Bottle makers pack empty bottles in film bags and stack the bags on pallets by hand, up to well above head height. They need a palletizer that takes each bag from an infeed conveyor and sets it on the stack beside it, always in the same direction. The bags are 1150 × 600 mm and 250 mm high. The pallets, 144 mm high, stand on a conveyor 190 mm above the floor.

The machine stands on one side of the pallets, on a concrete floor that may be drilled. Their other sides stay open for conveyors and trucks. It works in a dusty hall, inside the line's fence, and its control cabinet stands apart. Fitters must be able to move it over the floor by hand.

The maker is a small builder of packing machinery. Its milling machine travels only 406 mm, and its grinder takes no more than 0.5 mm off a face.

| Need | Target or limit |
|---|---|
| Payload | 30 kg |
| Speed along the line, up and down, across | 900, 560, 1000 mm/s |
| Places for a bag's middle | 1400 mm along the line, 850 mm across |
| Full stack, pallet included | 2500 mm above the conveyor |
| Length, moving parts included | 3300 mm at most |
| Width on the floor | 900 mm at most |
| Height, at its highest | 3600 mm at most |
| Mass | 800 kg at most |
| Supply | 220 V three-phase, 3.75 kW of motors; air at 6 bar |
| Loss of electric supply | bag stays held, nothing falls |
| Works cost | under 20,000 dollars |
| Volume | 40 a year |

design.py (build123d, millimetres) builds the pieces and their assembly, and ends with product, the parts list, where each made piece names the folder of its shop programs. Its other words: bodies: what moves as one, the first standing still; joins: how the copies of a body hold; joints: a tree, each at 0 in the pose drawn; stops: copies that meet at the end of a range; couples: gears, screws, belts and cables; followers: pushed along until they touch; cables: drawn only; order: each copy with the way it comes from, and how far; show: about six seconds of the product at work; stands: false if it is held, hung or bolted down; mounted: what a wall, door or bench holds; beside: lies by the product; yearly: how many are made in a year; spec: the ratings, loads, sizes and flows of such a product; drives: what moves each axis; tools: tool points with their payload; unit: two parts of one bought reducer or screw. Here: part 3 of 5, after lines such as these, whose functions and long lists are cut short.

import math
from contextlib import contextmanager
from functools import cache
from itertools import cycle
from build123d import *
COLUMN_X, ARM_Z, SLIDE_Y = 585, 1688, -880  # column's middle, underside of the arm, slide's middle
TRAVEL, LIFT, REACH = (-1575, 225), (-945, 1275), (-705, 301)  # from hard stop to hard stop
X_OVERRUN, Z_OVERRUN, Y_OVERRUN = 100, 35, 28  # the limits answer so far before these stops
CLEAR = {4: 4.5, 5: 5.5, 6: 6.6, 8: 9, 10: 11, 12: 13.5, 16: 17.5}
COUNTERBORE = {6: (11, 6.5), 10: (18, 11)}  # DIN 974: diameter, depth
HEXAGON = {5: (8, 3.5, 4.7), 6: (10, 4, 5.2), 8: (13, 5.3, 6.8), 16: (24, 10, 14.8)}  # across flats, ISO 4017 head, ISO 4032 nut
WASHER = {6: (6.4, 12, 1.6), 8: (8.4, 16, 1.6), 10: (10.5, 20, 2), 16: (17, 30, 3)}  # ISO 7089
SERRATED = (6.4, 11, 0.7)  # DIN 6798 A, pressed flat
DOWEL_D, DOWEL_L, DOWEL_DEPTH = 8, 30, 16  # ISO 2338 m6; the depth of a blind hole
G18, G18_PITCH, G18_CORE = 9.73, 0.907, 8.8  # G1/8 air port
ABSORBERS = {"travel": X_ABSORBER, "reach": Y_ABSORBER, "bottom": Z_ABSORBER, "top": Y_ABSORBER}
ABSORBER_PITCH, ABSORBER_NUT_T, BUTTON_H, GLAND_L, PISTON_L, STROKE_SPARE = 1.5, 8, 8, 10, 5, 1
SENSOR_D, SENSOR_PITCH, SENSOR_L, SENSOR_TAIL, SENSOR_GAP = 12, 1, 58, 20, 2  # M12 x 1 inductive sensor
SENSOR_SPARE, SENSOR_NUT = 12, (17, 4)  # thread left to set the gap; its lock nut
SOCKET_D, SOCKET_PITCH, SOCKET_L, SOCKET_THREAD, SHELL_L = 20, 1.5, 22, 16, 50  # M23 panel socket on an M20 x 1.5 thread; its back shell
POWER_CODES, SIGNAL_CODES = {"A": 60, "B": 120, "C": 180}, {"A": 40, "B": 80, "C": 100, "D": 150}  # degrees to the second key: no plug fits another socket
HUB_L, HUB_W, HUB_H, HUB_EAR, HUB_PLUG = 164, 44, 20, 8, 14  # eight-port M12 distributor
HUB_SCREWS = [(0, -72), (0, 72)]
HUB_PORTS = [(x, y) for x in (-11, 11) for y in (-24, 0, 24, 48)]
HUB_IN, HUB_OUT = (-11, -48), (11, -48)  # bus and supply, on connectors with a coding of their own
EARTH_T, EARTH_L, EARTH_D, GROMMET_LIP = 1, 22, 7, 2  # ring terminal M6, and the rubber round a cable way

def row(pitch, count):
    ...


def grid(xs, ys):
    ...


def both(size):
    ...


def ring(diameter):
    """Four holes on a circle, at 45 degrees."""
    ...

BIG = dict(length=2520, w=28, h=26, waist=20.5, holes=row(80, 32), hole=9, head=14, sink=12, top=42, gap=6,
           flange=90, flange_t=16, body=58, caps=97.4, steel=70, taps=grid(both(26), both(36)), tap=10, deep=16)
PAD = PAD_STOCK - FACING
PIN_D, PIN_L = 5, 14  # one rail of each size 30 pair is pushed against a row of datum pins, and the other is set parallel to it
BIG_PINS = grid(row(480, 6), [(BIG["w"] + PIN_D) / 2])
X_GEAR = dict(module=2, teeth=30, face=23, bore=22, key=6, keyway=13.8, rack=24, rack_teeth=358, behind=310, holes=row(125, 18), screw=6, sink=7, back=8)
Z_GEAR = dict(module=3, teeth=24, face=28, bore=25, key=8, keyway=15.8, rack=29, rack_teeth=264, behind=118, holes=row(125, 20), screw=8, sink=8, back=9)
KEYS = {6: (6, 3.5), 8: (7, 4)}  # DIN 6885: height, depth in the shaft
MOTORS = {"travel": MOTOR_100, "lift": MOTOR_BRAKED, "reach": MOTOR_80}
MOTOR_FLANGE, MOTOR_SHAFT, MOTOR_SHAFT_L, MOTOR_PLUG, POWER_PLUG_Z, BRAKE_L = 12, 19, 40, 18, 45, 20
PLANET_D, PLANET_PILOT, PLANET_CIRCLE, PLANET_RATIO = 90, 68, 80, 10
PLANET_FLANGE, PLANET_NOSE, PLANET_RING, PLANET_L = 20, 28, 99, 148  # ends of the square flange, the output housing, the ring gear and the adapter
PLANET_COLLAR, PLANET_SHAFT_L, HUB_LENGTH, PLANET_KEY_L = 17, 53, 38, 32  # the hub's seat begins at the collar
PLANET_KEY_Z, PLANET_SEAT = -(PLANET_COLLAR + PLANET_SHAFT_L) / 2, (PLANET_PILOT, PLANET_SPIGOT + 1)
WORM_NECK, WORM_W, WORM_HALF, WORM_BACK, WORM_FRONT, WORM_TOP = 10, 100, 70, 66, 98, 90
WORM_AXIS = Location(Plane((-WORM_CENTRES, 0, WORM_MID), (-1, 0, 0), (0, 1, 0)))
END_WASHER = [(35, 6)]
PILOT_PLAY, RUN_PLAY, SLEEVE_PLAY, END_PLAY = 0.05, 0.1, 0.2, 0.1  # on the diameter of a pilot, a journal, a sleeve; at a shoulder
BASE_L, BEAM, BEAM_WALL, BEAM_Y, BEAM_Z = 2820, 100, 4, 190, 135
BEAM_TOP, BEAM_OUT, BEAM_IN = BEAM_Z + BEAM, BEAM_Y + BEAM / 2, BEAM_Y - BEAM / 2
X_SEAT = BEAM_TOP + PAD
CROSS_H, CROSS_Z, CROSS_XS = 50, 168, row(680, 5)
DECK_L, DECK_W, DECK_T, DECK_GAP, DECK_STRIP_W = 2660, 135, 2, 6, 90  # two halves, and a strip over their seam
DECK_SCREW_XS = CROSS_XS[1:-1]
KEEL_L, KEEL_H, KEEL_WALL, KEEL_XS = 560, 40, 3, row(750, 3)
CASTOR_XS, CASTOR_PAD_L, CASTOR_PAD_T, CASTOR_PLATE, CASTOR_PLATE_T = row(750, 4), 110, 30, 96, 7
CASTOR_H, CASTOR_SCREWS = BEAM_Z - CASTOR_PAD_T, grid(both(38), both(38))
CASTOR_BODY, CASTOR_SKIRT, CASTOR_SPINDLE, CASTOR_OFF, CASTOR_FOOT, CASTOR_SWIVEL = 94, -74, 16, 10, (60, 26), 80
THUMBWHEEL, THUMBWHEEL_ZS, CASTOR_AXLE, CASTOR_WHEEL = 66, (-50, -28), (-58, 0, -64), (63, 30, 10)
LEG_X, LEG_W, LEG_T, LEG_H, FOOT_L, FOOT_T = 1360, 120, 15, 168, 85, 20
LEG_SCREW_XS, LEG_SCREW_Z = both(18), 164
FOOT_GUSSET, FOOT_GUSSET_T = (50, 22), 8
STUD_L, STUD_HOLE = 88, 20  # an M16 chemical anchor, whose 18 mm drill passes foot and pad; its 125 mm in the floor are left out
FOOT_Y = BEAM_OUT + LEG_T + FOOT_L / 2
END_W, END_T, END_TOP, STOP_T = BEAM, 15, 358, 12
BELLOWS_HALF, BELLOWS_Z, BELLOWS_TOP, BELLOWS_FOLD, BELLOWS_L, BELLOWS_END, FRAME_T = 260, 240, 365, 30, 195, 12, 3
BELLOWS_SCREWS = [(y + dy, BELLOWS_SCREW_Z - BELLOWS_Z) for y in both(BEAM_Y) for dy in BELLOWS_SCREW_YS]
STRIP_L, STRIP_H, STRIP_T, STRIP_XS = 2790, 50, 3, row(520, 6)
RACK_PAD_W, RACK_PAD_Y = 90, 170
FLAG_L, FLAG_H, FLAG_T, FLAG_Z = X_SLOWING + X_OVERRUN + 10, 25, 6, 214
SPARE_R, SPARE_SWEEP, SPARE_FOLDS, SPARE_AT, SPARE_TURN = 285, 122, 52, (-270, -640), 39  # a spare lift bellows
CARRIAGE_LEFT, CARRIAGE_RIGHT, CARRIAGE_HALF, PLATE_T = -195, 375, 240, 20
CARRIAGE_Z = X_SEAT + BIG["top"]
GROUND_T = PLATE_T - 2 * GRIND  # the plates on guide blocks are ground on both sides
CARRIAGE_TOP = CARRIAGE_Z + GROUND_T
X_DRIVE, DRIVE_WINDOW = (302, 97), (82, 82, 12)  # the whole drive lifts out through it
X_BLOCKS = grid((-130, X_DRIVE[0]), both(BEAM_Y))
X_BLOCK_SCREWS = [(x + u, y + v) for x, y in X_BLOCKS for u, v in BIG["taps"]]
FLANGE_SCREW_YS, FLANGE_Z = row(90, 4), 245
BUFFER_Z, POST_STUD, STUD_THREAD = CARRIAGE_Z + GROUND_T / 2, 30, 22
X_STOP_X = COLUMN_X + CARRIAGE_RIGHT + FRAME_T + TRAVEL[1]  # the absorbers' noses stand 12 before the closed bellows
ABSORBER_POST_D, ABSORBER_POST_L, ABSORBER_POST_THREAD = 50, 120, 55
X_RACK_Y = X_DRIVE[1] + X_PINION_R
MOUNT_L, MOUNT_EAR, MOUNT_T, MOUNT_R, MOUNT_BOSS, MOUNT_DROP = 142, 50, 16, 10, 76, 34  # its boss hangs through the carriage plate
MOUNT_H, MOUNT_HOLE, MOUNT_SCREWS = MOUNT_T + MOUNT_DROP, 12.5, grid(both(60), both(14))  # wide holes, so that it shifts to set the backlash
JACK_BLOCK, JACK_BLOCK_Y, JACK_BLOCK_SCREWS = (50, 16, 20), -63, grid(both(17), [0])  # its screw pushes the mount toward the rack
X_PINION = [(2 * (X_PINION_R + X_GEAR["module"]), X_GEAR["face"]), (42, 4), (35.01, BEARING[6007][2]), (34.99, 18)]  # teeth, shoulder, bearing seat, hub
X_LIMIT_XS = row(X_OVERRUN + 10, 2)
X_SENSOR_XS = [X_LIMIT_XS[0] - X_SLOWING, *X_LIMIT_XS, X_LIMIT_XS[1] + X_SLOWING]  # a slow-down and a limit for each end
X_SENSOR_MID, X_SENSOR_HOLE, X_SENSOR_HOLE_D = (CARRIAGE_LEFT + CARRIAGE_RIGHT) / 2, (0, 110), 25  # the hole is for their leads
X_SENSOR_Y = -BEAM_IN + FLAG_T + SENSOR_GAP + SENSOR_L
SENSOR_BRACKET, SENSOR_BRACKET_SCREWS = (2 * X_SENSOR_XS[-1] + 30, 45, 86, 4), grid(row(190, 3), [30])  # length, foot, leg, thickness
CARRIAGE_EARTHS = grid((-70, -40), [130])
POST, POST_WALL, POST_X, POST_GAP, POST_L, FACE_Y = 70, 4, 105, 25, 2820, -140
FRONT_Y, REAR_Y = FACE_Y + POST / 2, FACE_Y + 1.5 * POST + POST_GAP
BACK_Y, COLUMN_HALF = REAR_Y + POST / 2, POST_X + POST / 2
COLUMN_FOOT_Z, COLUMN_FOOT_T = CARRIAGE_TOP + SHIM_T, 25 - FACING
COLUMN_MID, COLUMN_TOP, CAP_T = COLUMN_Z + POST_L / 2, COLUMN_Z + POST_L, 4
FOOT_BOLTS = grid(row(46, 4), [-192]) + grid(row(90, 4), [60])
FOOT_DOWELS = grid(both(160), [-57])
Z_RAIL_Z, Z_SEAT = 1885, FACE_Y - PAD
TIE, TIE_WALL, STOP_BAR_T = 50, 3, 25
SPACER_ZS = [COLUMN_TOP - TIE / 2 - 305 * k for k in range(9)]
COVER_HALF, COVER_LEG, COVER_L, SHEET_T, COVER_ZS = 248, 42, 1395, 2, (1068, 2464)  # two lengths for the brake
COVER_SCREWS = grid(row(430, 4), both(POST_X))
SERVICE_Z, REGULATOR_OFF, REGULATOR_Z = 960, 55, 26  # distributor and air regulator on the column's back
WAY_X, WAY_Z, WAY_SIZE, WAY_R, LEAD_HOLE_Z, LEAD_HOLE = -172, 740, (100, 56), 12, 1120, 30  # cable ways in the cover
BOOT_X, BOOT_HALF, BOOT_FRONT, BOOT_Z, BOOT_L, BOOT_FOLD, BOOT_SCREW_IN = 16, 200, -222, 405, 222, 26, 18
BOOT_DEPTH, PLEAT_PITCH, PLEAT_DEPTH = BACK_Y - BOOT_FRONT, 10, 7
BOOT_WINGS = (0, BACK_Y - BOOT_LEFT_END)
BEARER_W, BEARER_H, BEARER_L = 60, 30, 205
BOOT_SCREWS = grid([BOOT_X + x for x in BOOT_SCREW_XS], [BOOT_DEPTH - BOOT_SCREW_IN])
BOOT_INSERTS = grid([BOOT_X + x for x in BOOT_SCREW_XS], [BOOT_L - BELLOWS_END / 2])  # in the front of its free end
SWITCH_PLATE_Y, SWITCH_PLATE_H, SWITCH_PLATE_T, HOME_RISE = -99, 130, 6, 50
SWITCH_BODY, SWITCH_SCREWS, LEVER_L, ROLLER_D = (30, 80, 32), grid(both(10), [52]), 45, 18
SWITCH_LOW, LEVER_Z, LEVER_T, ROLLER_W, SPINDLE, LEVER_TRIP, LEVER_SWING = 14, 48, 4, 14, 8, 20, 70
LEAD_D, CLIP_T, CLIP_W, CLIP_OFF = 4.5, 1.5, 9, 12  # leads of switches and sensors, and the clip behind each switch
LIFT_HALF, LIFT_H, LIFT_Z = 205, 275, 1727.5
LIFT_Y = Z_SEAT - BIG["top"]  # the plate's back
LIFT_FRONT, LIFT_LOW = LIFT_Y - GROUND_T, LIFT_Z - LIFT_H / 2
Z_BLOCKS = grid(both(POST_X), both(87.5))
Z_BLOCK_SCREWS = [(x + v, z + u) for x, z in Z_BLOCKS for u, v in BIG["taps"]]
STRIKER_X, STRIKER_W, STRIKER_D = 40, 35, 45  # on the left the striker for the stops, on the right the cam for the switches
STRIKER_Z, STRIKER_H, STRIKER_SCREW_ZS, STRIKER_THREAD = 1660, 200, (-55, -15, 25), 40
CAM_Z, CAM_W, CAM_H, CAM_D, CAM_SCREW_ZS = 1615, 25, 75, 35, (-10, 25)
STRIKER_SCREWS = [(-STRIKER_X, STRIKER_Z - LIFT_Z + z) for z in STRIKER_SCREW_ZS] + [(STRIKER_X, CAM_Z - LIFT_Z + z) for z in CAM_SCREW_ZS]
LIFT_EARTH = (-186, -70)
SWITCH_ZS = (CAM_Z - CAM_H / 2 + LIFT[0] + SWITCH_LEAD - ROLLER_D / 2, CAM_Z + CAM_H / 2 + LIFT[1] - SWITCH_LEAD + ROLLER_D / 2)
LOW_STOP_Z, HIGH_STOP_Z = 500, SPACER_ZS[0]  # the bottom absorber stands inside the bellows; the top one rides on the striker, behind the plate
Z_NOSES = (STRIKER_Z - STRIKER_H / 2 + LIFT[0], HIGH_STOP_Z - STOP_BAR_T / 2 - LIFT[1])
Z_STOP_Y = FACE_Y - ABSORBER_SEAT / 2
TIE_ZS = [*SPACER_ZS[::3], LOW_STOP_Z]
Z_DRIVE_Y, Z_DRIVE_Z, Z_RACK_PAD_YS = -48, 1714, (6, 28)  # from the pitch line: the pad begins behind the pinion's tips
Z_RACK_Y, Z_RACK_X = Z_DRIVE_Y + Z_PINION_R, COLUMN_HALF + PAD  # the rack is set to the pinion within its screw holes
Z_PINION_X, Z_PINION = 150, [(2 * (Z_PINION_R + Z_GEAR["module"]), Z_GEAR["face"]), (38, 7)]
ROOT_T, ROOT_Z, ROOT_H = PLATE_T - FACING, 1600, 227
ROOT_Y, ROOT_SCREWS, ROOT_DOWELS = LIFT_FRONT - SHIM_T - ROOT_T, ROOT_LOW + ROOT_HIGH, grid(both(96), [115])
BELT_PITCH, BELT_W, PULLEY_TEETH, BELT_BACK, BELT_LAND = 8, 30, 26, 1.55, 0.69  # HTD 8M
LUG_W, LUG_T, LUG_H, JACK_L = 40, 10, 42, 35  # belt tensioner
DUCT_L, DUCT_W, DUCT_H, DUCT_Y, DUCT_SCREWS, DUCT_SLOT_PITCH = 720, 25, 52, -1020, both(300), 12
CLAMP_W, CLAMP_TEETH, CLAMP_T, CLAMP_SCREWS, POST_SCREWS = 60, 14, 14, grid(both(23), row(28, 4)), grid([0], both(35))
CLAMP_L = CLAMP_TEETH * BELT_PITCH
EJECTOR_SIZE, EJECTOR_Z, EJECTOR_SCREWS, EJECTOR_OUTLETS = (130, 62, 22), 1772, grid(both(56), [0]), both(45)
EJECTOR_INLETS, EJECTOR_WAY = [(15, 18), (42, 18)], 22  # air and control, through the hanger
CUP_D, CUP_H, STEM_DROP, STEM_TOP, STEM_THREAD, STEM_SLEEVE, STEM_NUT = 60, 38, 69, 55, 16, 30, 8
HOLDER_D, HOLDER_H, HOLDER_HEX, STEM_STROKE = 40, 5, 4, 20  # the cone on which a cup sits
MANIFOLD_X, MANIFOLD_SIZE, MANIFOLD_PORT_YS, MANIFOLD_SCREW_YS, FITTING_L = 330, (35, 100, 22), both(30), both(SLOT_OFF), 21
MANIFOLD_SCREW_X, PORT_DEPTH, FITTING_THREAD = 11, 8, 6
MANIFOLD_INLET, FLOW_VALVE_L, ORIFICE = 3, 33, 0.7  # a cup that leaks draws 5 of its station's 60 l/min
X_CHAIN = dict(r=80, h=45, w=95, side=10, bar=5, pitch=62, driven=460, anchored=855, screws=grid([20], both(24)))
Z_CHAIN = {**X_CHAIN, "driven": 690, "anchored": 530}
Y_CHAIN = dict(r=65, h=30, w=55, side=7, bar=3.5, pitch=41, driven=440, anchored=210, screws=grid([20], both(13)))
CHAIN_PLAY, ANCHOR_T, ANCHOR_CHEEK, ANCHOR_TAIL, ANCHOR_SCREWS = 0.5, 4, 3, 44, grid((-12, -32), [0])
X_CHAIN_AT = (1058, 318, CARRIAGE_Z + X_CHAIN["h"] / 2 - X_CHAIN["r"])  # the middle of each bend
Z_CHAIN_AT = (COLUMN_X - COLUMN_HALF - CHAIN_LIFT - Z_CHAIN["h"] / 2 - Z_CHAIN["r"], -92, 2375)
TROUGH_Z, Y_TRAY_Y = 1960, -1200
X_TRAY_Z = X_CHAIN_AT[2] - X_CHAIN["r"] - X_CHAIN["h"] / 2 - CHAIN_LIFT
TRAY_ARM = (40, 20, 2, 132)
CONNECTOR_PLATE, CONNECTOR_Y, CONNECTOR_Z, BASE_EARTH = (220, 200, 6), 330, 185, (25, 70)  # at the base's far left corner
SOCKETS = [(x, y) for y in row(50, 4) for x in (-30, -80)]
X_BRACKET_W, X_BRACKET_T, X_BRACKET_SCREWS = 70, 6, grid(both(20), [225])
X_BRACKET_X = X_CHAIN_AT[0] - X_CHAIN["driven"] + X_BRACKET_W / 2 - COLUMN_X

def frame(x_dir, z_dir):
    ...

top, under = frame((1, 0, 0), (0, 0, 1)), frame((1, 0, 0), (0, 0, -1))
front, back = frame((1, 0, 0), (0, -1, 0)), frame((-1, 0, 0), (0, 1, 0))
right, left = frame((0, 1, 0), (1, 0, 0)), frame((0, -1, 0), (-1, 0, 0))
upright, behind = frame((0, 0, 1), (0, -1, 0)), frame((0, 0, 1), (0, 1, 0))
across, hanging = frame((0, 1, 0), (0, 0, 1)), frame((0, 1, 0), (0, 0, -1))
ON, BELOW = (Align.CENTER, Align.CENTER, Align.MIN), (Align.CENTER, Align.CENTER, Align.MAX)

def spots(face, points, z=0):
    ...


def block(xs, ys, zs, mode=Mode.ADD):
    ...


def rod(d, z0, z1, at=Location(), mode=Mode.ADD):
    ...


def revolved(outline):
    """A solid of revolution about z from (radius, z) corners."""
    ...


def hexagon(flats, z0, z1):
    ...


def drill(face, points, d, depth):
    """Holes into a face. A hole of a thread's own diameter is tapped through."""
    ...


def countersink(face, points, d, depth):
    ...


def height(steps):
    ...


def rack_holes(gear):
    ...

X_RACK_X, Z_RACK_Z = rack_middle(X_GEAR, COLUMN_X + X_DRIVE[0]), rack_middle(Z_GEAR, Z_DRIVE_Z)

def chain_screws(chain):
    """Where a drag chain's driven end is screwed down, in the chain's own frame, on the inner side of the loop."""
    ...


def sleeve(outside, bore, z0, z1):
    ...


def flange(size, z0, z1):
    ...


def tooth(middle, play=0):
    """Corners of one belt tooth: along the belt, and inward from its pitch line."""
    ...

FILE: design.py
@cache
def make_belt_clamp():
    """Toothed plate; z = 0 lies on the belt's back."""
    teeth = [(along, BELT_BACK + depth + 0.2) for middle in row(BELT_PITCH, CLAMP_TEETH) for along, depth in tooth(middle, 0.1)]
    with BuildPart() as clamp:
        Box(CLAMP_W, CLAMP_L, CLAMP_T, align=ON)
        with BuildSketch(Plane.YZ):
            Polygon((-CLAMP_L, -1), (CLAMP_L, -1), (CLAMP_L, teeth[0][1]), *reversed(teeth), (-CLAMP_L, teeth[0][1]), align=None)
        extrude(amount=BELT_W / 2 + 0.5, both=True, mode=Mode.SUBTRACT)
        drill(top(z=CLAMP_T), CLAMP_SCREWS, CLEAR[6], CLAMP_T)
    return clamp.part


# ================================================================ bought: castors, bellows, drag chains
@cache
def make_castor():
    """Levelling castor, hanging from z = 0: a swivel body with a window for the thumbwheel, and a fork. The window is turned outward."""
    r, (x, _, z), (wheel, tread, axle) = CASTOR_BODY / 2, CASTOR_AXLE, CASTOR_WHEEL
    with BuildPart() as body:
        with Locations(Rot(0, 0, CASTOR_SWIVEL)):
            add(flange(CASTOR_PLATE, -CASTOR_PLATE_T, 0))
        add(revolved([(0, 0), (36, 0), (36, -14), (r - 3, -18), (r - 1, CASTOR_SKIRT + 12), (r - 10, CASTOR_SKIRT), (0, CASTOR_SKIRT)]))
        with BuildSketch(Plane.XZ):
            Polygon((0, -18), (-r, -18), (x - 14, z), (x - 6, z - 12), (0, CASTOR_SKIRT), align=None)
        extrude(amount=tread / 2 + 8, both=True)
        rod(wheel + 2, *both(tread / 2), front(*CASTOR_AXLE), Mode.SUBTRACT)
        rod(axle, *both(tread / 2), front(*CASTOR_AXLE))
        with Locations((CASTOR_OFF, 0, 0)):
            block((-THUMBWHEEL / 2, CASTOR_BODY), both(THUMBWHEEL / 2), THUMBWHEEL_ZS, Mode.SUBTRACT)
            rod(CASTOR_SPINDLE, CASTOR_SKIRT, -CASTOR_PLATE_T, mode=Mode.SUBTRACT)
        drill(Rot(0, 0, CASTOR_SWIVEL), CASTOR_SCREWS, CLEAR[8], CASTOR_PLATE_T)
    return body.part


@cache
def make_castor_wheel():
    wheel, tread, axle = CASTOR_WHEEL
    with BuildPart() as roller:
        with Locations(front(*CASTOR_AXLE)):
            add(sleeve(wheel, axle, *both(tread / 2)))
    return roller.part


@cache
def make_castor_thumbwheel():
    with BuildPart() as wheel:
        with Locations((CASTOR_OFF, 0, 0)):
            add(sleeve(THUMBWHEEL - 2, CASTOR_SPINDLE, *THUMBWHEEL_ZS))
            with PolarLocations(THUMBWHEEL / 2, 12):
                Cylinder(4, 2 * CASTOR_H, mode=Mode.SUBTRACT)
    return wheel.part


@cache
def make_castor_foot():
    r, h = CASTOR_FOOT[0] / 2, CASTOR_FOOT[1]
    with BuildPart() as foot:
        with Locations((CASTOR_OFF, 0, -CASTOR_H)):
            add(revolved([(0, 0), (r, 0), (r, h - 10), (r - 6, h), (0, h)]))
            rod(CASTOR_SPINDLE, h, CASTOR_H - 20)
    return foot.part


def hood(half, rise, fold, inset=0, ends=(0, 0)):
    """The section of a bellows: a U that is open toward -y, whose wings end at these y."""
    wide, narrow, high, low, (a, b) = half - inset, half - fold + inset, rise - inset, rise - fold + inset, ends
    return Face(Wire.make_polygon([(-wide, a), (-narrow, a), (-narrow, low), (narrow, low), (narrow, b), (wide, b), (wide, high), (-wide, high)]))


def pleated(half, rise, fold, stations, ends=(0, 0)):
    """Crests and valleys in turn, between two stiff ends."""
    valley = lambda k: PLEAT_DEPTH * (k % 2 == 0 and 0 < k < len(stations) - 1)
    with BuildPart() as bellows:
        loft([at * hood(half, rise, fold, valley(k), ends) for k, at in enumerate(stations)], ruled=True)
    return bellows.part


def end_frames(length, screws):
    """The faces of both ends of a bellows, each with its tapped inserts."""
    return [(under(), [(x, -y) for x, y in screws]), (top(z=length), screws)]


def closed_up(length):
    count = 2 * round((length - 2 * BELLOWS_END) / PLEAT_PITCH)
    return [top(z=z) for z in (0, *(BELLOWS_END + (length - 2 * BELLOWS_END) * k / count for k in range(count + 1)), length)]


@cache
def make_travel_bellows():
    with BuildPart() as bellows:
        add(pleated(BELLOWS_HALF, BELLOWS_TOP - BELLOWS_Z, BELLOWS_FOLD, closed_up(BELLOWS_L)))
        for face, inserts in end_frames(BELLOWS_L, BELLOWS_SCREWS):
            drill(face, inserts, 6, BELLOWS_END)
    return bellows.part


def boot_inserts():
    """Under the fixed end for the skirt, and in the front of the free end for the hitch."""
    return [(under(), [(x, -y) for x, y in BOOT_SCREWS]), (back(y=BOOT_DEPTH), [(-x, z) for x, z in BOOT_INSERTS])]

@cache
def make_lift_bellows():
    with BuildPart() as bellows:
        add(pleated(BOOT_HALF, BOOT_DEPTH, BOOT_FOLD, closed_up(BOOT_L), BOOT_WINGS))
        for face, inserts in boot_inserts():
            drill(face, inserts, 6, BELLOWS_END)
    return bellows.part


@cache
def make_lift_bellows_frame():
    with BuildPart() as plate:
        extrude(top(z=BOOT_L) * hood(BOOT_HALF, BOOT_DEPTH, BOOT_FOLD, 0, BOOT_WINGS), amount=FRAME_T, dir=(0, 0, 1))
    return plate.part


@cache
def make_spare_bellows():
    with BuildPart() as bellows:
        folds = [Pos(0, SPARE_R - BOOT_DEPTH) * hood(BOOT_HALF - PLEAT_DEPTH * (k % 2), BOOT_DEPTH - PLEAT_DEPTH * (k % 2), SHEET_T, 0, BOOT_WINGS[::-1])
                 for k in range(SPARE_FOLDS + 1)]
        loft([Rot(SPARE_SWEEP * k / SPARE_FOLDS, 0, 0) * fold for k, fold in enumerate(folds)], ruled=True)
    return bellows.part


def links(chain):
    """The middle of each link, from the driven end to the anchored one; y points out of the loop."""
    r, pitch = chain["r"], chain["pitch"]
    count = round(math.pi * r / pitch)
    straight = lambda length: [pitch * (k + 0.5) for k in range(int(length / pitch) - 1)]
    return ([Pos(-x, r) for x in reversed(straight(chain["driven"]))] + [Rot(0, 0, -180 * (k + 0.5) / count) * Pos(0, r) for k in range(count)]
            + [Pos(-x, -r) * Rot(0, 0, 180) for x in straight(chain["anchored"])])


def drag_chain(chain):
    """The bend's middle at the origin and its tip toward +x; the driven run lies at +y."""
    r, h, w, bar, pitch = (chain[size] for size in ("r", "h", "w", "bar", "pitch"))
    with BuildSketch() as band:
        Circle(r + h / 2)
        Circle(r - h / 2, mode=Mode.SUBTRACT)
        Rectangle(2 * r, 4 * r, align=(Align.MAX, Align.CENTER), mode=Mode.SUBTRACT)
        for length, y in ((chain["driven"], r), (chain["anchored"], -r)):
            with Locations((0, y)):
                Rectangle(length, h, align=(Align.MAX, Align.CENTER))
    with BuildSketch() as bars:
        with Locations(*links(chain)):
            with Locations((0, h / 2)):
                Rectangle(0.8 * pitch, 2 * bar)
            with Locations((0, -h / 2)):
                Rectangle(0.4 * pitch, 2 * bar)
        with Locations((-chain["driven"], r - h / 2), (-chain["anchored"], -r - h / 2)):  # end links
            Rectangle(2 * pitch, 2 * bar)
        add(band.sketch, mode=Mode.INTERSECT)
    with BuildSketch() as sides:
        add(band.sketch)
        with Locations(*[link * Pos(pitch / 2, h / 2) for link in links(chain)]):
            Rectangle(3, h, mode=Mode.SUBTRACT)
    with BuildPart() as body:
        extrude(Pos(0, 0, -w / 2) * bars.sketch, amount=w, dir=(0, 0, 1))
        for z in (-w / 2, w / 2 - chain["side"]):
            extrude(Pos(0, 0, z) * sides.sketch, amount=chain["side"], dir=(0, 0, 1))
        drill(chain_seat(chain), chain_screws(chain), CLEAR[5], bar)
    return body.part


def chain_seat(chain):
    return Location(Plane((0, chain["r"] - chain["h"] / 2 + chain["bar"], 0), (1, 0, 0), (0, 1, 0)))


def chain_anchor(chain):
    """The bracket of the anchored end, on its tray's floor; the chain begins at x = 0."""
    inside = chain["w"] / 2 + CHAIN_PLAY
    with BuildPart() as bracket:
        block((-ANCHOR_TAIL, chain["pitch"]), both(inside + ANCHOR_CHEEK), (0, ANCHOR_T))
        chamfer(bracket.edges().filter_by(Axis.X).group_by(Axis.Z)[0], ANCHOR_T / 2)
        for y in (inside, -inside - ANCHOR_CHEEK):
            block((0, chain["pitch"]), (y, y + ANCHOR_CHEEK), (ANCHOR_T, ANCHOR_T + chain["h"]))
        countersink(top(z=ANCHOR_T), ANCHOR_SCREWS, 5, ANCHOR_T)
    return bracket.part


@cache
def make_chain_anchor():
    return chain_anchor(X_CHAIN)


@cache
def make_reach_chain_anchor():
    return chain_anchor(Y_CHAIN)


@cache
def make_travel_chain():
    return drag_chain(X_CHAIN)


@cache
def make_lift_chain():
    return drag_chain(Z_CHAIN)


@cache
def make_reach_chain():
    return drag_chain(Y_CHAIN)


# ================================================================ bought: electrics and air
@cache
def make_sensor():
    with BuildPart() as sensor:
        rod(SENSOR_D, -SENSOR_L, SENSOR_SPARE)
        rod(SENSOR_D - 2, SENSOR_SPARE, SENSOR_TAIL)
    return sensor.part


@cache
def make_sensor_nut():
    with BuildPart() as nut:
        add(hexagon(SENSOR_NUT[0], 0, SENSOR_NUT[1]))
        rod(SENSOR_D, 0, SENSOR_NUT[1], mode=Mode.SUBTRACT)
    return nut.part


@cache
def make_socket(code=0, bore=0):
    """The angle between its two keys is its coding; with a bore it passes air."""
    with BuildPart() as socket:
        rod(SOCKET_D, -SOCKET_THREAD, 0)
        add(hexagon(24, 0, 4))
        rod(23, 4, SOCKET_L)
        rod(bore or 18, -SOCKET_THREAD if bore else 10, SOCKET_L, mode=Mode.SUBTRACT)
        if code:
            with Locations(*[Rot(0, 0, turn) * Pos(8.5, 0, 10) for turn in (0, code)]):
                Box(3, 2, SOCKET_L - 10, align=ON)
    return socket.part


@cache
def make_back_shell():
    """Screwed on a socket's tail, it seals the cores' ends; its gland grips the cable."""
    with BuildPart() as shell:
        add(hexagon(27, 0, 8))
        rod(26, 8, SHELL_L - 16)
        add(hexagon(22, SHELL_L - 16, SHELL_L - 6))
        rod(19, SHELL_L - 6, SHELL_L)
        rod(SOCKET_D, 0, SHELL_L - 20, mode=Mode.SUBTRACT)
        rod(12, 0, SHELL_L, mode=Mode.SUBTRACT)
    return shell.part


def barrel(under_it=SERRATED[2]):
    return right(EARTH_L, 0, under_it + EARTH_D / 2)


@cache
def make_earth_terminal():
    with BuildPart() as terminal:
        rod(12, 0, EARTH_T)
        block((0, EARTH_L), both(EARTH_D / 2), (0, EARTH_T))
        rod(EARTH_D, -10, 0, barrel(0))
        drill(top(z=EARTH_T), [(0, 0)], 6.4, EARTH_T)
    return terminal.part


def clip_eye():
    return back(CLIP_OFF, 0, LEAD_D / 2 + CLIP_T)


@cache
def make_cable_clip():
    with BuildPart() as clip:
        block((-CLIP_W / 2, CLIP_OFF), both(CLIP_W / 2), (0, 2 * CLIP_T))
        rod(LEAD_D + 2 * CLIP_T, *both(CLIP_W / 2), clip_eye())
        rod(LEAD_D, *both(CLIP_W / 2), clip_eye(), Mode.SUBTRACT)
        drill(top(z=2 * CLIP_T), [(0, 0)], CLEAR[4], 2 * CLIP_T)
    return clip.part


def grommet(opening):
    """Lines an opening in the cover, whose sheet lies on z = 0."""
    with BuildPart() as rubber:
        extrude(opening, amount=SHEET_T)
        for z in (-GROMMET_LIP, SHEET_T):
            extrude(Pos(0, 0, z) * offset(opening, GROMMET_LIP, mode=Mode.PRIVATE), amount=GROMMET_LIP, dir=(0, 0, 1))
        extrude(offset(opening, -2 * GROMMET_LIP, mode=Mode.PRIVATE), amount=SHEET_T + GROMMET_LIP, both=True, mode=Mode.SUBTRACT)
    return rubber.part


@cache
def make_grommet():
    return grommet(Circle(LEAD_HOLE / 2))


@cache
def make_edge_guard():
    return grommet(RectangleRounded(*WAY_SIZE, WAY_R))


@cache
def make_distributor():
    with BuildPart() as box:
        Box(HUB_W, HUB_L, HUB_EAR, align=ON)
        Box(HUB_W, HUB_L - 36, HUB_H, align=ON)
        for port in spots(top(z=HUB_H), HUB_PORTS):
            rod(14, 0, HUB_PLUG, port)
        with Locations(*spots(top(z=HUB_H), (HUB_IN, HUB_OUT))):
            add(hexagon(16, 0, HUB_PLUG))
        drill(top(z=HUB_EAR), HUB_SCREWS, CLEAR[4], HUB_EAR)
    return box.part


@cache
def make_limit_switch():
    """The lever's spindle stands on the origin."""
    w, length, h = SWITCH_BODY
    with BuildPart() as body:
        block(both(w / 2), (-SWITCH_LOW, length - SWITCH_LOW), (0, h))
        fillet(body.edges().filter_by(Axis.Y).group_by(Axis.Z)[-1], 1.5)
        rod(22, h, LEVER_Z - END_PLAY)
        rod(14, 0, 10, back(0, length - SWITCH_LOW, h / 2))  # cable gland
        rod(SPINDLE + RUN_PLAY, 20, LEVER_Z, mode=Mode.SUBTRACT)
        rod(2 * SPINDLE, 20, 24 + END_PLAY, mode=Mode.SUBTRACT)
        drill(top(z=h), SWITCH_SCREWS, CLEAR[4], h)
    return body.part


@cache
def make_switch_lever():
    with BuildPart() as lever:
        with BuildSketch(Plane.XY.offset(LEVER_Z)):
            with Locations((LEVER_L / 2, 0)):
                SlotCenterToCenter(LEVER_L, 12)
        extrude(amount=LEVER_T)
        rod(ROLLER_D, LEVER_Z + LEVER_T, LEVER_Z + LEVER_T + ROLLER_W, top(LEVER_L))
        rod(SPINDLE, 24, LEVER_Z)
        rod(2 * SPINDLE - 1, 20 + END_PLAY, 24)
    return lever.part


@cache
def make_regulator():
    """Filter regulator with gauge, on its bracket; its ports face along x."""
    with BuildPart() as unit:
        block((-REGULATOR_OFF - 20, 12), both(HUB_L / 2), (0, 3))
        with Locations((-REGULATOR_OFF, 0)):
            block(both(20), both(22), (3, 2 * REGULATOR_Z - 3))
        rod(36, 22, 96, front(-REGULATOR_OFF, 0, REGULATOR_Z))
        rod(30, 22, 58, back(-REGULATOR_OFF, 0, REGULATOR_Z))
        rod(38, 2 * REGULATOR_Z - 3, 2 * REGULATOR_Z + 14, top(-REGULATOR_OFF))
        rod(14, -36, 36, right(-REGULATOR_OFF, 0, REGULATOR_Z))
        rod(8, -36, 36, right(-REGULATOR_OFF, 0, REGULATOR_Z), Mode.SUBTRACT)
        drill(top(z=3), HUB_SCREWS, CLEAR[4], 3)
    return unit.part


@cache
def make_duct():
    with BuildPart() as duct:
        Box(DUCT_L, DUCT_W, DUCT_H, align=ON)
        block(both(DUCT_L), both(DUCT_W / 2 - SHEET_T), (SHEET_T, DUCT_H), Mode.SUBTRACT)
        with Locations(*[(x, 0, DUCT_H / 2 - 4) for x in row(DUCT_SLOT_PITCH, DUCT_L // DUCT_SLOT_PITCH - 1)]):
            Box(DUCT_SLOT_PITCH / 3, DUCT_W, DUCT_H / 2, mode=Mode.SUBTRACT)
        drill(top(z=SHEET_T), grid(DUCT_SCREWS, [0]), CLEAR[4], SHEET_T)
    return duct.part


def ejector_outlets():
    return [front(x, -EJECTOR_SIZE[1] / 2, EJECTOR_SIZE[2] / 2) for x in EJECTOR_OUTLETS]


@cache
def make_ejector():
    """Two stations, each with valve, nozzle, silencer and vacuum switch; air and control enter at the back."""
    with BuildPart() as unit:
        Box(*EJECTOR_SIZE, align=ON)
        fillet(unit.edges().filter_by(Axis.Z), 3)
        for dial in spots(top(z=EJECTOR_SIZE[2]), grid(both(28), [0])):
            rod(38, 0, 8, dial)
            rod(28, 5, 8, dial, Mode.SUBTRACT)
        rod(14, -HUB_PLUG, 0, top(*EJECTOR_INLETS[1]))
        for port in (under(*EJECTOR_INLETS[0]), *ejector_outlets()):
            drill(port, [(0, 0)], G18, PORT_DEPTH)
        drill(top(z=EJECTOR_SIZE[2]), EJECTOR_SCREWS, CLEAR[5], EJECTOR_SIZE[2])
    return unit.part


@cache
def make_fitting():
    with BuildPart() as fitting:
        add(revolved([(0, -FITTING_THREAD), (G18 / 2, -FITTING_THREAD), (G18 / 2, 0), (6.9, 0), (6.9, 18.5), (5, 18.5), (5, 19.6), (6, 19.6), (6, FITTING_L), (0, FITTING_L)]))
        add(hexagon(14, 0, 5))
        rod(6, -FITTING_THREAD, FITTING_L, mode=Mode.SUBTRACT)
        rod(8.2, 2.5, FITTING_L, mode=Mode.SUBTRACT)
    return fitting.part


@cache
def make_flow_valve():
    """Shuts down to its orifice when its cup doesn't seal, so that the other cups keep their vacuum."""
    body = FLOW_VALVE_L - FITTING_L
    with BuildPart() as valve:
        with Locations((0, 0, body)):
            add(make_fitting())
        rod(G18, -FITTING_THREAD, 0)
        add(hexagon(14, 0, body))
        rod(6, -FITTING_THREAD, body / 2, mode=Mode.SUBTRACT)
        rod(ORIFICE, 0, body, mode=Mode.SUBTRACT)
    return valve.part


@cache
def make_stem_sleeve():
    """Sprung level compensator; z = 0 is the underside of its bar."""
    with BuildPart() as guide:
        rod(STEM_THREAD, -STEM_DROP + HOLDER_H + HOLDER_HEX + STEM_STROKE, STEM_SLEEVE)
        add(hexagon(21, -6, 0))
        rod(10, -STEM_DROP, STEM_SLEEVE, mode=Mode.SUBTRACT)
    return guide.part


@cache
def make_stem_plunger():
    with BuildPart() as plunger:
        rod(10, -STEM_DROP - 8, STEM_SLEEVE)
        with Locations((0, 0, -STEM_DROP)):
            add(revolved([(0, 0), (HOLDER_D / 2, 0), (HOLDER_D / 2, 1), (HOLDER_D / 4, HOLDER_H), (0, HOLDER_H)]))
            add(hexagon(17, HOLDER_H, HOLDER_H + HOLDER_HEX))
        add(hexagon(13, STEM_SLEEVE, STEM_SLEEVE + 8))
        rod(12.5, STEM_SLEEVE + 8, STEM_TOP)
        rod(5, -STEM_DROP - 8, STEM_TOP, mode=Mode.SUBTRACT)
        rod(8.2, STEM_TOP - 16, STEM_TOP, mode=Mode.SUBTRACT)
    return plunger.part


@cache
def make_cup():
    r = CUP_D / 2
    wall = [(5, 0), (20, 0), (23, -4), (23, -13), (16, -19), (19, -24), (r, 2 - CUP_H), (r, -CUP_H), (r - 2, -CUP_H), (16, -25), (12, -19), (19, -12), (19, -8), (5, -8)]
    return revolved([(x, z - STEM_DROP) for x, z in wall])


# ================================================================ the copies, in the order of assembly
AT, BODIES, JOINS, BENCHES, PLUNGERS = {}, {}, [], [[]], []
UP, DOWN, RIGHT, LEFT, FORE, AFT = (0, 0, 1), (0, 0, -1), (1, 0, 0), (-1, 0, 0), (0, -1, 0), (0, 1, 0)
SIDES = [Location(), Rot(0, 0, 180)]
sideways, lipped, propping = frame((0, 0, -1), (1, 0, 0)), frame((1, 0, 0), (0, 1, 0)), frame((0, -1, 0), (1, 0, 0))


def place(body, piece, places):
    """Lists copies of a piece on a body, and gives their names."""
    names = [f"{piece}-{len(AT.get(piece, [])) + k + 1}" for k in range(len(places))]
    AT.setdefault(piece, []).extend(places)
    BODIES.setdefault(body, []).extend(names)
    return names


def outward(at, sign=1):
    return tuple(round(sign * part, 6) + 0 for part in Plane(at).z_dir)


def put(names, way, travel, then=None, **more):
    moves = {"path": [[travel * part for part in way], list(then)]} if then else {"from": list(way), "travel": travel}
    BENCHES[-1].append({"put": names, **moves, **more})
    return names


def fit(body, piece, places, travel, way=1, **more):
    """Copies that come from a direction, or along their own z (way = 1 or -1)."""
    names = place(body, piece, places)
    ways = [way if isinstance(way, tuple) else outward(at, way) for at in places]
    for one in dict.fromkeys(ways):
        put([name for name, its in zip(names, ways) if its == one], one, travel, **more)
    return names


def screw(body, kind, d, length, places, **more):
    return fit(body, f"{kind} screw M{d}x{length}", places, length + 15, **more)


def join(names, bases, how="weld"):
    """Each copy to the next base in turn. Welds are MIG fillets."""
    JOINS.extend([name, base, how] for name, base in zip(names, cycle(bases)))
    return names


@contextmanager
def bench(name, way, travel, then=None):
    BENCHES.append([])
    yield
    steps = BENCHES.pop()
    BENCHES[-1].append({"group": name, "steps": steps})
    put([f"@{name}"], way, travel, then)


def both_sides(places):
    return [side * at for at in places for side in SIDES]


def castors_on(seats):
    """Under their pads, with their windows turned outward."""
    castors = [at * under(z=CASTOR_PAD_T) for at in seats]
    swivelled = [at * Rot(0, 0, -CASTOR_SWIVEL) for at in castors]
    put([copy for piece in ("Castor", "Castor wheel", "Castor thumbwheel", "Castor foot") for copy in place("base", piece, swivelled)], DOWN, 30)
    screw("base", "Cap", 8, 20, [head for at in castors for head in spots(at * under(z=-CASTOR_PLATE_T), CASTOR_SCREWS)])


def rails_and_blocks(fixed, moving, number, seats, blocks):
    riders = place(moving, f"Block {number}", blocks)
    put(place(fixed, f"Rail {number}", seats) + riders, outward(seats[0]), 60)
    return riders


def rail_screws(body, seats, blocks, riders, shift):
    """One rail is pushed against its pins, the other set to it with a dial gauge. What rides on them is moved aside for the screws that it covers."""
    heads = [at for rail in seats for at in spots(rail, grid(BIG["holes"], [0]), BIG["h"] - BIG["sink"])]
    covered = [any((at.position - rider.position).length < BIG["caps"] / 2 + BIG["head"] for rider in blocks) for at in heads]
    for hidden, more in ((False, {}), (True, {"aside": {rider: list(shift) for rider in riders}})):
        screw(body, "Cap", 8, 25, [at for at, its in zip(heads, covered) if its == hidden], **more)


def block_screws(body, face, points, **more):
    """They float in their holes, and are tightened once the plate has been run along its rails."""
    screw(body, "Cap", 10, 20, spots(face, points, -COUNTERBORE[10][1]), **more)


def dowels(body, face, points, plate, piece="Dowel", sunk=DOWEL_L / 2):
    join(fit(body, piece, spots(face, points, -sunk), DOWEL_L + 5), [plate], "press")


def datum_pins(body, rail, pad):
    join(fit(body, "Datum pin", spots(rail, BIG_PINS, -PAD), PIN_L + 5), [pad], "press")


def key_on(shaft, d, z, width):
    return shaft * Location(Plane((d / 2 - KEYS[width][1], 0, z), (0, 0, 1), (1, 0, 0)))


def servo(axis, body, at, driven):
    name, motor = axis.capitalize(), MOTORS[axis]
    unit = [copy for part in ("motor case", "stator", "encoder cap", *["brake"] * (axis == "lift")) for copy in place(body, f"{name} {part}", [at])]
    rotor = join(place(f"{axis} rotor", f"{name} rotor", [at]), [driven], "press")
    put(unit + rotor, outward(at), 60)
    screw(body, "Cap", motor["screw"], 25, spots(at, ring(motor["circle"]), MOTOR_FLANGE))


def planetary(axis, body, output, at, motor_at, wall, length):
    name = axis.capitalize()
    with bench(f"{axis} reducer", outward(at), 90):
        unit = [copy for part in ("reducer nose", "ring gear", "reducer adapter") for copy in place(body, f"{name} {part}", [at])]
        unit += place(output, f"{name} planet carrier", [at]) + place(f"{axis} rotor", f"{name} sun gear", [motor_at * Pos(0, 0, -PLANET_L)])
        put(unit, outward(at), 30)
        fit(output, "Key 6x32", [key_on(at, X_GEAR["bore"], PLANET_KEY_Z, X_GEAR["key"])], 10)
    screw(body, "Cap", 6, length, spots(at * under(z=COUNTERBORE[6][1] - wall), ring(PLANET_CIRCLE)))


def end_washers(body, places, length=20):
    fit(body, "End washer", places, 20)
    screw(body, "Countersunk", 8, length, [at * Pos(0, 0, height(END_WASHER)) for at in places])


def bearing(number, fixed, turning, journal, at, way):
    inner = join(place(turning, f"Bearing {number} inner ring", [at]), [journal], "press")
    put(place(fixed, f"Bearing {number} outer ring", [at]) + inner, way, 40)


def sensors(body, places, seats, travel):
    """Screwed in to the gap, then locked."""
    fit(body, "Sensor", places, travel)
    fit(body, "Sensor nut", seats, SENSOR_TAIL + 5)


def earth(body, places, length=12):
    """On a seat that is masked from paint, over a serrated washer, with no thread locker."""
    fit(body, "Serrated washer", places, 15)
    fit(body, "Earth terminal", [at * Pos(0, 0, SERRATED[2]) for at in places], 15)
    screw(body, "Cap", 6, length, [at * Pos(0, 0, SERRATED[2] + EARTH_T) for at in places])


def absorbers(axis, body, noses, seats, travel):
    """Each is screwed in with its lock nut on, set to the end of the stroke, and locked."""
    name, cases = axis.capitalize(), []
    for nose, seat_ in zip(noses, seats):
        joint = f"{axis} plunger {len(cases) + 1}"
        with bench(f"{axis} absorber {len(cases) + 1}", outward(nose), travel):
            case, plunger = put(place(body, f"{name} absorber", [nose]) + place(joint, f"{name} absorber plunger", [nose]), outward(nose), 30)
            fit(body, f"{name} absorber nut", [seat_], ABSORBERS[axis]["body"], -1)
        PLUNGERS.append(dict(joint=joint, axis=axis, on=body, at=nose, case=case, plunger=plunger, stroke=ABSORBERS[axis]["stroke"] + STROKE_SPARE))
        cases.append(case)
    return cases


def jack_screw(name, body, tip, seat_):
    """Set against what it pushes, and locked with its nut."""
    with bench(name, FORE, 40):
        fit(body, f"Bolt M8x{JACK_L}", [tip * Pos(0, 0, JACK_L)], 30)
        fit(body, "Nut M8", [seat_], 40, AFT)


def anchor_on(body, piece, chain, at, nuts=True):
    """Screwed through its tray, into nuts or into the post behind it."""
    floor = at * Location(Plane((-chain["anchored"], -chain["r"] - chain["h"] / 2 - CHAIN_PLAY - ANCHOR_T, 0), (1, 0, 0), (0, 1, 0)))
    fit(body, piece, [floor], 60)
    screw(body, "Countersunk", 5, 12, spots(floor, ANCHOR_SCREWS, ANCHOR_T))
    if nuts:
        fit(body, "Nut M5", spots(floor * under(z=-SHEET_T), ANCHOR_SCREWS), 15)


def chain_on(body, piece, chain, at, way, travel, length):
    fit(body, piece, [at], travel, way)
    screw(body, "Cap", 5, length, spots(at * chain_seat(chain), chain_screws(chain)))


# ---------------------------------------------------------------- base
anchors = both_sides([across(x, -FOOT_Y) for x in both(LEG_X)])
FLOOR_PADS = fit("base", "Floor pad", anchors, 30)
with bench("base frame", UP, 50):
    beams = fit("base", "Base beam", both_sides([top(0, -BEAM_Y, BEAM_Z + BEAM / 2)]), 50)
    cross_tubes = join(fit("base", "Cross tube", [across(x, 0, CROSS_Z) for x in CROSS_XS], 120), beams[:1])
    join(cross_tubes, beams[1:])
    keels = join(fit("base", "Keel", both_sides([top(x, -BEAM_Y, BEAM_Z - KEEL_H / 2) for x in KEEL_XS]), 50, -1), beams)
    castor_seats = both_sides([under(x, -BEAM_Y, BEAM_Z) for x in CASTOR_XS])
    join([copy for k, at in enumerate(castor_seats) for copy in fit("base", ("Castor pad", "Outrigger seat")[k in (0, 6)], [at], 50)], beams)  # the outer two toward the pallets
    deck = top(z=CROSS_Z + CROSS_H / 2)
    for half in fit("base", "Deck", spots(deck, grid([0], both((DECK_W + DECK_GAP) / 2))), 60):
        join([half] * len(cross_tubes), cross_tubes)
    flag_xs = [COLUMN_X + X_SENSOR_MID + x + end + way * (FLAG_L / 2 - X_OVERRUN) for x, end, way in zip(X_LIMIT_XS, TRAVEL, both(1))]
    join(fit("base", "Sensor flag", [back(x, -BEAM_IN, FLAG_Z) for x in flag_xs], 50, UP), beams[:1])
    ends = [beams[k] for k in (0, 1, 1, 0)]
    end_plates = join(fit("base", "End plate", both_sides([right(BASE_L / 2, y, BEAM_Z) for y in both(BEAM_Y)]), 30), ends)
    join(fit("base", "Stop block", both_sides([right(BASE_L / 2 - STOP_T, y, BEAM_TOP) for y in both(BEAM_Y)]), 140, UP), ends)
    legs = join(fit("base", "Leg", both_sides([front(x, -BEAM_OUT, FOOT_T) for x in both(LEG_X)]), 30), beams)
    screw("base", "Button", 6, 20, both_sides([front(x + dx, -BEAM_OUT - LEG_T, LEG_SCREW_Z) for x in both(LEG_X) for dx in LEG_SCREW_XS]))  # they set the legs for welding
    feet = join(fit("base", "Foot", both_sides([across(x, -FOOT_Y, FOOT_T) for x in both(LEG_X)]), 40), legs)
    gusset_xs = [x + edge for edge in (LEG_W / 2, FOOT_GUSSET_T - LEG_W / 2) for x in both(LEG_X)]
    join(join(fit("base", "Foot gusset", both_sides([left(x, -BEAM_OUT - LEG_T, 2 * FOOT_T) for x in gusset_xs]), 40, UP), feet), legs)
    tray_arms = fit("base", "Tray arm", [across(x, BEAM_OUT + TRAY_ARM[3] / 2, X_TRAY_Z - TRAY_ARM[1] / 2) for x in KEEL_XS], 40, AFT)
    join(tray_arms, keels[:0:-2])
    connector_at = left(-BASE_L / 2 - END_T, CONNECTOR_Y, CONNECTOR_Z)
    join(fit("base", "Connector plate", [connector_at], 30), end_plates[1:2])
    join(fit("base", "Travel tray", [top(0, X_CHAIN_AT[1], X_TRAY_Z)], 140) * len(tray_arms), tray_arms)
    join(fit("base", "Rail pad", [top(0, -BEAM_Y, BEAM_TOP)], 30) + fit("base", "Rail and rack pad", [top(0, RACK_PAD_Y, BEAM_TOP)], 30), beams)
    castors_on(castor_seats)
FLOOR_STUDS = fit("base", "Floor stud", [at * Pos(0, 0, STUD_L) for at in anchors], 60)
fit("base", "Washer M16", [at * Pos(0, 0, 2 * FOOT_T) for at in anchors], 80)
fit("base", "Nut M16", [at * Pos(0, 0, 2 * FOOT_T + WASHER[16][2]) for at in anchors], 80)
strips = both_sides([front(0, -BEAM_OUT, BELLOWS_Z - STRIP_H / 2)])
fit("base", "Guide strip", strips, 60, UP)
screw("base", "Button", 4, 8, [head for at in strips for head in spots(at, grid(STRIP_XS, [0]), STRIP_T)])
fit("base", "Deck strip", [deck * Pos(0, 0, DECK_T)], 120)
screw("base", "Button", 4, 8, spots(deck, grid(DECK_SCREW_XS, [0]), 2 * DECK_T))
sockets = spots(connector_at, SOCKETS, CONNECTOR_PLATE[2])
socket_names = [name for code in POWER_CODES for name in (f"Power inlet {code}", f"Signal socket {code}")] + ["Signal socket D", "Air bulkhead"]
for piece, at in zip(socket_names, sockets):
    fit("base", piece, [at], 40)
shells = [at * under(z=-CONNECTOR_PLATE[2]) for at in sockets]
fit("base", "Back shell", shells[:-1], 30)
base_earth = connector_at * Pos(*BASE_EARTH) * under() * Rot(0, 0, 90)
earth("base", [base_earth], 22)  # its tip is the stud for the console's earth lead, which goes between the washer and the outer nut
earth_stud = connector_at * Pos(*BASE_EARTH, CONNECTOR_PLATE[2])
for piece, z in (("Nut M6", 0), ("Washer M6", HEXAGON[6][2]), ("Nut M6", HEXAGON[6][2] + WASHER[6][2])):
    fit("base", piece, [earth_stud * Pos(0, 0, z)], 25)
x_chain = front(*X_CHAIN_AT)
anchor_on("base", "Chain anchor", X_CHAIN, x_chain)
x_rack = top(X_RACK_X, X_RACK_Y, X_SEAT)
fit("base", "Travel rack", [x_rack], 40)
screw("base", "Cap", 6, 25, spots(x_rack, rack_holes(X_GEAR), X_GEAR["rack"] - X_GEAR["sink"]))
x_guide = [top(0, y, X_SEAT) for y in both(BEAM_Y)], [top(COLUMN_X + x, y, X_SEAT) for x, y in X_BLOCKS]
datum_pins("base", x_guide[0][1], "Rail and rack pad-1")
rail_screws("base", *x_guide, rails_and_blocks("base", "column", 30, *x_guide), (-200, 0, 0))
x_posts = both_sides([left(BASE_L / 2 - STOP_T, y, BUFFER_Z) for y in both(BEAM_Y)])
fit("base", "Post stud", [at * Pos(0, 0, POST_STUD - STOP_T + 1) for at in x_posts], 30)
fit("base", "Absorber post", x_posts, 30)
X_STOPS = absorbers("travel", "base", both_sides([left(X_STOP_X, y, BUFFER_Z) for y in both(BEAM_Y)]), [at * Pos(0, 0, ABSORBER_POST_L) for at in x_posts], 70)

# ---------------------------------------------------------------- travel carriage
carriage = top(COLUMN_X, 0, CARRIAGE_TOP)
x_reducer = across(COLUMN_X + X_DRIVE[0], X_DRIVE[1], CARRIAGE_TOP + MOUNT_T)
x_motor = x_reducer * Pos(0, 0, PLANET_L) * Rot(0, 0, 90)
with bench("carriage", UP, 130):
    fit("column", "Carriage plate", [carriage * Pos(0, 0, -GROUND_T)], 30)
    flanges = [right(COLUMN_X + CARRIAGE_RIGHT, 0, BELLOWS_Z), left(COLUMN_X + CARRIAGE_LEFT, 0, BELLOWS_Z)]
    X_FLANGES = fit("column", "Carriage flange", flanges, 20)
    screw("column", "Button", 6, 12, [head for at in flanges for head in spots(at, grid(FLANGE_SCREW_YS, [BUFFER_Z - BELLOWS_Z]), FRAME_T)])
    x_bracket = top(COLUMN_X + X_BRACKET_X, 0, CARRIAGE_Z - X_BRACKET_T)
    fit("column", "Travel chain bracket", [x_bracket], 20, DOWN)
    screw("column", "Cap", 6, 16, [at * under() for at in spots(x_bracket, X_BRACKET_SCREWS)])
    sensor_bracket = under(COLUMN_X + X_SENSOR_MID, X_SENSOR_Y, CARRIAGE_Z)
    fit("column", "Sensor bracket", [sensor_bracket], 20)
    screw("column", "Cap", 6, 12, spots(sensor_bracket, SENSOR_BRACKET_SCREWS, SENSOR_BRACKET[3]))
    x_sensors = [back(COLUMN_X + X_SENSOR_MID + x, X_SENSOR_Y, FLAG_Z) for x in X_SENSOR_XS]
    sensors("column", x_sensors, x_sensors, 70)
    carriage_earths = [at * Rot(0, 0, 90) for at in spots(carriage, CARRIAGE_EARTHS)]
    earth("column", carriage_earths)
    dowels("column", carriage, FOOT_DOWELS, "Carriage plate-1")
for side in both(1):
    block_screws("column", carriage, [(x, y) for x, y in X_BLOCK_SCREWS if side * y > 0], then=(0, side * BEAM_Y, 0))
chain_on("column", "Travel chain", X_CHAIN, x_chain, RIGHT, 1200, 10)

# ---------------------------------------------------------------- column
post_xs = [COLUMN_X + x for x in both(POST_X)]
foot_seat = top(COLUMN_X, 0, COLUMN_FOOT_Z)
fit("column", "Shim pack M16", [carriage * Pos(x, y) * SIDES[y > 0] for x, y in FOOT_BOLTS], 20)

with bench("column", UP, 100):
    column_foot = fit("column", "Column foot", [foot_seat], 30)
    front_posts = join(fit("column", "Front post", [upright(x, FRONT_Y, COLUMN_MID) for x in post_xs], 30, UP), column_foot)
    spacers = fit("column", "Post spacer", [across(x, (FRONT_Y + REAR_Y) / 2, z) for z in SPACER_ZS for x in post_xs], 40, AFT)
    stop_ties = fit("column", "Stop tie", [top(COLUMN_X, FACE_Y + TIE / 2, z) for z in TIE_ZS[::3]], 80, FORE)
    front_ties = stop_ties + fit("column", "Column tie", [top(COLUMN_X, FACE_Y + TIE / 2, z) for z in TIE_ZS[1:3]], 80, FORE)
    switch_plates = fit("column", "Switch plate", [front(COLUMN_X, SWITCH_PLATE_Y, z) for z in SWITCH_ZS], 60)
    rear_posts = join([copy for piece, x in zip(("Rear post", "Rack post"), post_xs) for copy in fit("column", piece, [upright(x, REAR_Y, COLUMN_MID)], 30, UP)], column_foot)
    rear_ties = fit("column", "Column tie", [top(COLUMN_X, BACK_Y - TIE / 2, z) for z in TIE_ZS], 80, AFT)
    join(join(spacers, front_posts), rear_posts)
    for front_post, rear_post in zip(front_posts, rear_posts):
        join(front_ties + switch_plates, [front_post])
        join(rear_ties, [rear_post])
    join(fit("column", "Column cap", [top(COLUMN_X, (FACE_Y + BACK_Y) / 2, COLUMN_TOP)], 20) * 4, front_posts + rear_posts)
    low_seat = top(COLUMN_X - STRIKER_X, Z_STOP_Y, LOW_STOP_Z + STOP_BAR_T / 2)
    join(fit("column", "Lift stop", [across(COLUMN_X - STRIKER_X, FACE_Y, HIGH_STOP_Z)], 30, FORE) + fit("column", "Absorber seat", [low_seat * Pos(0, 0, -STOP_BAR_T)], 30, FORE), stop_ties)
    for x, way, post in zip(both(COLUMN_HALF + BEARER_W / 2), (LEFT, RIGHT), rear_posts):
        join(fit("column", "Boot bearer", [across(COLUMN_X + x, BACK_Y - BEARER_L / 2, BOOT_Z - BEARER_H / 2)], 30, way), [post])
    join(fit("column", "Lift trough", [Location(Plane((COLUMN_X - COLUMN_HALF, Z_CHAIN_AT[1], TROUGH_Z), UP, LEFT))], 30), front_posts[:1])
    join([copy for piece, x in zip(("Rail pad", "Lift datum pad"), post_xs) for copy in fit("column", piece, [upright(x, FACE_Y, Z_RAIL_Z)], 30)], front_posts)
    z_rack = sideways(COLUMN_X + Z_RACK_X, Z_RACK_Y, Z_RACK_Z)
    join(fit("column", "Lift rack pad", [z_rack * Pos(0, 0, -PAD)], 30), rear_posts[1:])
for bolts, way in ((FOOT_BOLTS[:4], -150), (FOOT_BOLTS[4:], 150)):
    fit("column", "Washer M16", spots(foot_seat, bolts, COLUMN_FOOT_T), 30, then=(0, way, 0))
    fit("column", "Bolt M16x50", spots(foot_seat, bolts, COLUMN_FOOT_T + WASHER[16][2]), 58, then=(0, way, 0))
Z_STOPS = absorbers("bottom", "column", [top(COLUMN_X - STRIKER_X, Z_STOP_Y, Z_NOSES[0])], [low_seat], 60)
z_chain = upright(*Z_CHAIN_AT)
anchor_on("column", "Chain anchor", Z_CHAIN, z_chain, nuts=False)
levers = [front(COLUMN_X, SWITCH_PLATE_Y, z) for z in SWITCH_ZS]
switches = [at * side for at, side in zip(levers, SIDES[::-1])]  # both heads face the middle of the stroke
put(place("column", "Limit switch", switches) + place("lower lever", "Switch lever", levers[:1]) + place("upper lever", "Switch lever", levers[1:]), FORE, 120)
screw("column", "Cap", 4, 40, [head for at in switches for head in spots(at, SWITCH_SCREWS, SWITCH_BODY[2])])
clips = [at * under(z=-SWITCH_PLATE_T) * Pos(*SWITCH_SCREWS[1]) for at in switches]
fit("column", "Cable clip", clips, 130)
screw("column", "Button", 4, 8, [at * Pos(0, 0, 2 * CLIP_T) for at in clips])
z_sensor, z_sensor_seat = (back(COLUMN_X - STRIKER_X, y, SWITCH_ZS[0] + HOME_RISE) for y in (LIFT_Y + STRIKER_D + SENSOR_GAP + SENSOR_L, SWITCH_PLATE_Y + SWITCH_PLATE_T))
sensors("column", [z_sensor], [z_sensor_seat], 190)
z_guide = [upright(x, Z_SEAT, Z_RAIL_Z) for x in post_xs], [upright(COLUMN_X + x, Z_SEAT, LIFT_Z + z) for x, z in Z_BLOCKS]
datum_pins("column", z_guide[0][1], "Lift datum pad-1")
rail_screws("column", *z_guide, rails_and_blocks("column", "arm", 30, *z_guide), (0, 0, -320))
fit("column", "Lift rack", [z_rack], 70)
screw("column", "Cap", 8, 30, spots(z_rack, rack_holes(Z_GEAR), Z_GEAR["rack"] - Z_GEAR["sink"]))
covers = [behind(COLUMN_X, BACK_Y, z) for z in COVER_ZS]
with bench("lower cover", LEFT, 20, then=(0, 80, 0)):
    fit("column", "Lower cover", covers[:1], 30)
    fit("column", "Grommet", [covers[0] * Pos(LEAD_HOLE_Z - COVER_ZS[0], 0)], 10)
    fit("column", "Edge guard", [covers[0] * Pos(WAY_Z - COVER_ZS[0], WAY_X)], 10)
fit("column", "Upper cover", covers[1:], 60)
screw("column", "Button", 4, 8, [head for at in covers for head in spots(at, COVER_SCREWS, SHEET_T)])
regulator, column_hub = (back(x, BACK_Y + SHEET_T, SERVICE_Z) for x in post_xs)
fit("column", "Regulator", [regulator], 60)
screw("column", "Button", 4, 10, spots(regulator, HUB_SCREWS, 3))
fit("column", "Distributor", [column_hub], 60)
screw("column", "Cap", 4, 16, spots(column_hub, HUB_SCREWS, HUB_EAR))

# ---------------------------------------------------------------- travel drive: it goes in from above as one unit, and comes out the same way
x_mount, x_pinion = carriage * Pos(*X_DRIVE), x_reducer * Pos(0, 0, -PLANET_COLLAR - height(X_PINION))
with bench("travel drive", UP, 130):
    fit("column", "Reducer mount", [x_mount], 30)
    planetary("travel", "column", "travel pinion", x_reducer, x_motor, MOUNT_H, 55)
    with bench("pinion and bearing", DOWN, 60):
        fit("travel pinion", "Travel pinion", [x_pinion], 30)
        bearing(6007, "column", "travel pinion", "Travel pinion-1", x_pinion * Pos(0, 0, height(X_PINION[:2])), UP)
    end_washers("travel pinion", [x_pinion * under()], 45)
    servo("travel", "column", x_motor, "Travel sun gear-1")
fit("column", "Washer M10", spots(x_mount, MOUNT_SCREWS, MOUNT_T), 20)
screw("column", "Cap", 10, 35, spots(x_mount, MOUNT_SCREWS, MOUNT_T + WASHER[10][2]))
x_jack = x_mount * Pos(0, JACK_BLOCK_Y)
fit("column", "Jack block", [x_jack], 30, FORE)
screw("column", "Cap", 6, 30, spots(x_jack, JACK_BLOCK_SCREWS, JACK_BLOCK[2]))
jack_screw("backlash screw", "column", x_mount * front(0, -PLANET_D / 2, JACK_BLOCK[2] / 2), x_jack * front(0, -JACK_BLOCK[1] / 2, JACK_BLOCK[2] / 2))

# ---------------------------------------------------------------- lift carriage
lift_face, root = front(COLUMN_X, LIFT_FRONT, LIFT_Z), front(COLUMN_X, LIFT_FRONT, ROOT_Z)
z_axis = right(COLUMN_X, Z_DRIVE_Y, Z_DRIVE_Z)
with bench("lift carriage", FORE, 60):
    fit("arm", "Lift plate", [lift_face * Pos(0, 0, -GROUND_T)], 30)
    fit("arm", "Striker", [front(COLUMN_X - STRIKER_X, LIFT_Y, STRIKER_Z)], 30, AFT)
    fit("arm", "Switch cam", [front(COLUMN_X + STRIKER_X, LIFT_Y, CAM_Z)], 30, AFT)
    screw("arm", "Countersunk", 10, 35, spots(lift_face, STRIKER_SCREWS))
    top_nose, top_seat = (top(COLUMN_X - STRIKER_X, Z_STOP_Y, z) for z in (Z_NOSES[1], STRIKER_Z + STRIKER_H / 2))
    Z_STOPS += absorbers("top", "arm", [top_nose], [top_seat], 150)
    lift_earth = lift_face * Pos(*LIFT_EARTH) * Rot(0, 0, 180)
    earth("arm", [lift_earth])
    dowels("arm", root, ROOT_DOWELS, "Lift plate-1")
block_screws("arm", lift_face, Z_BLOCK_SCREWS)
worm_box = z_axis * Pos(0, 0, LIFT_HALF)
z_motor = worm_box * WORM_AXIS * Pos(0, 0, WORM_TOP)
z_shaft = z_axis * Pos(0, 0, Z_PINION_X + 1)
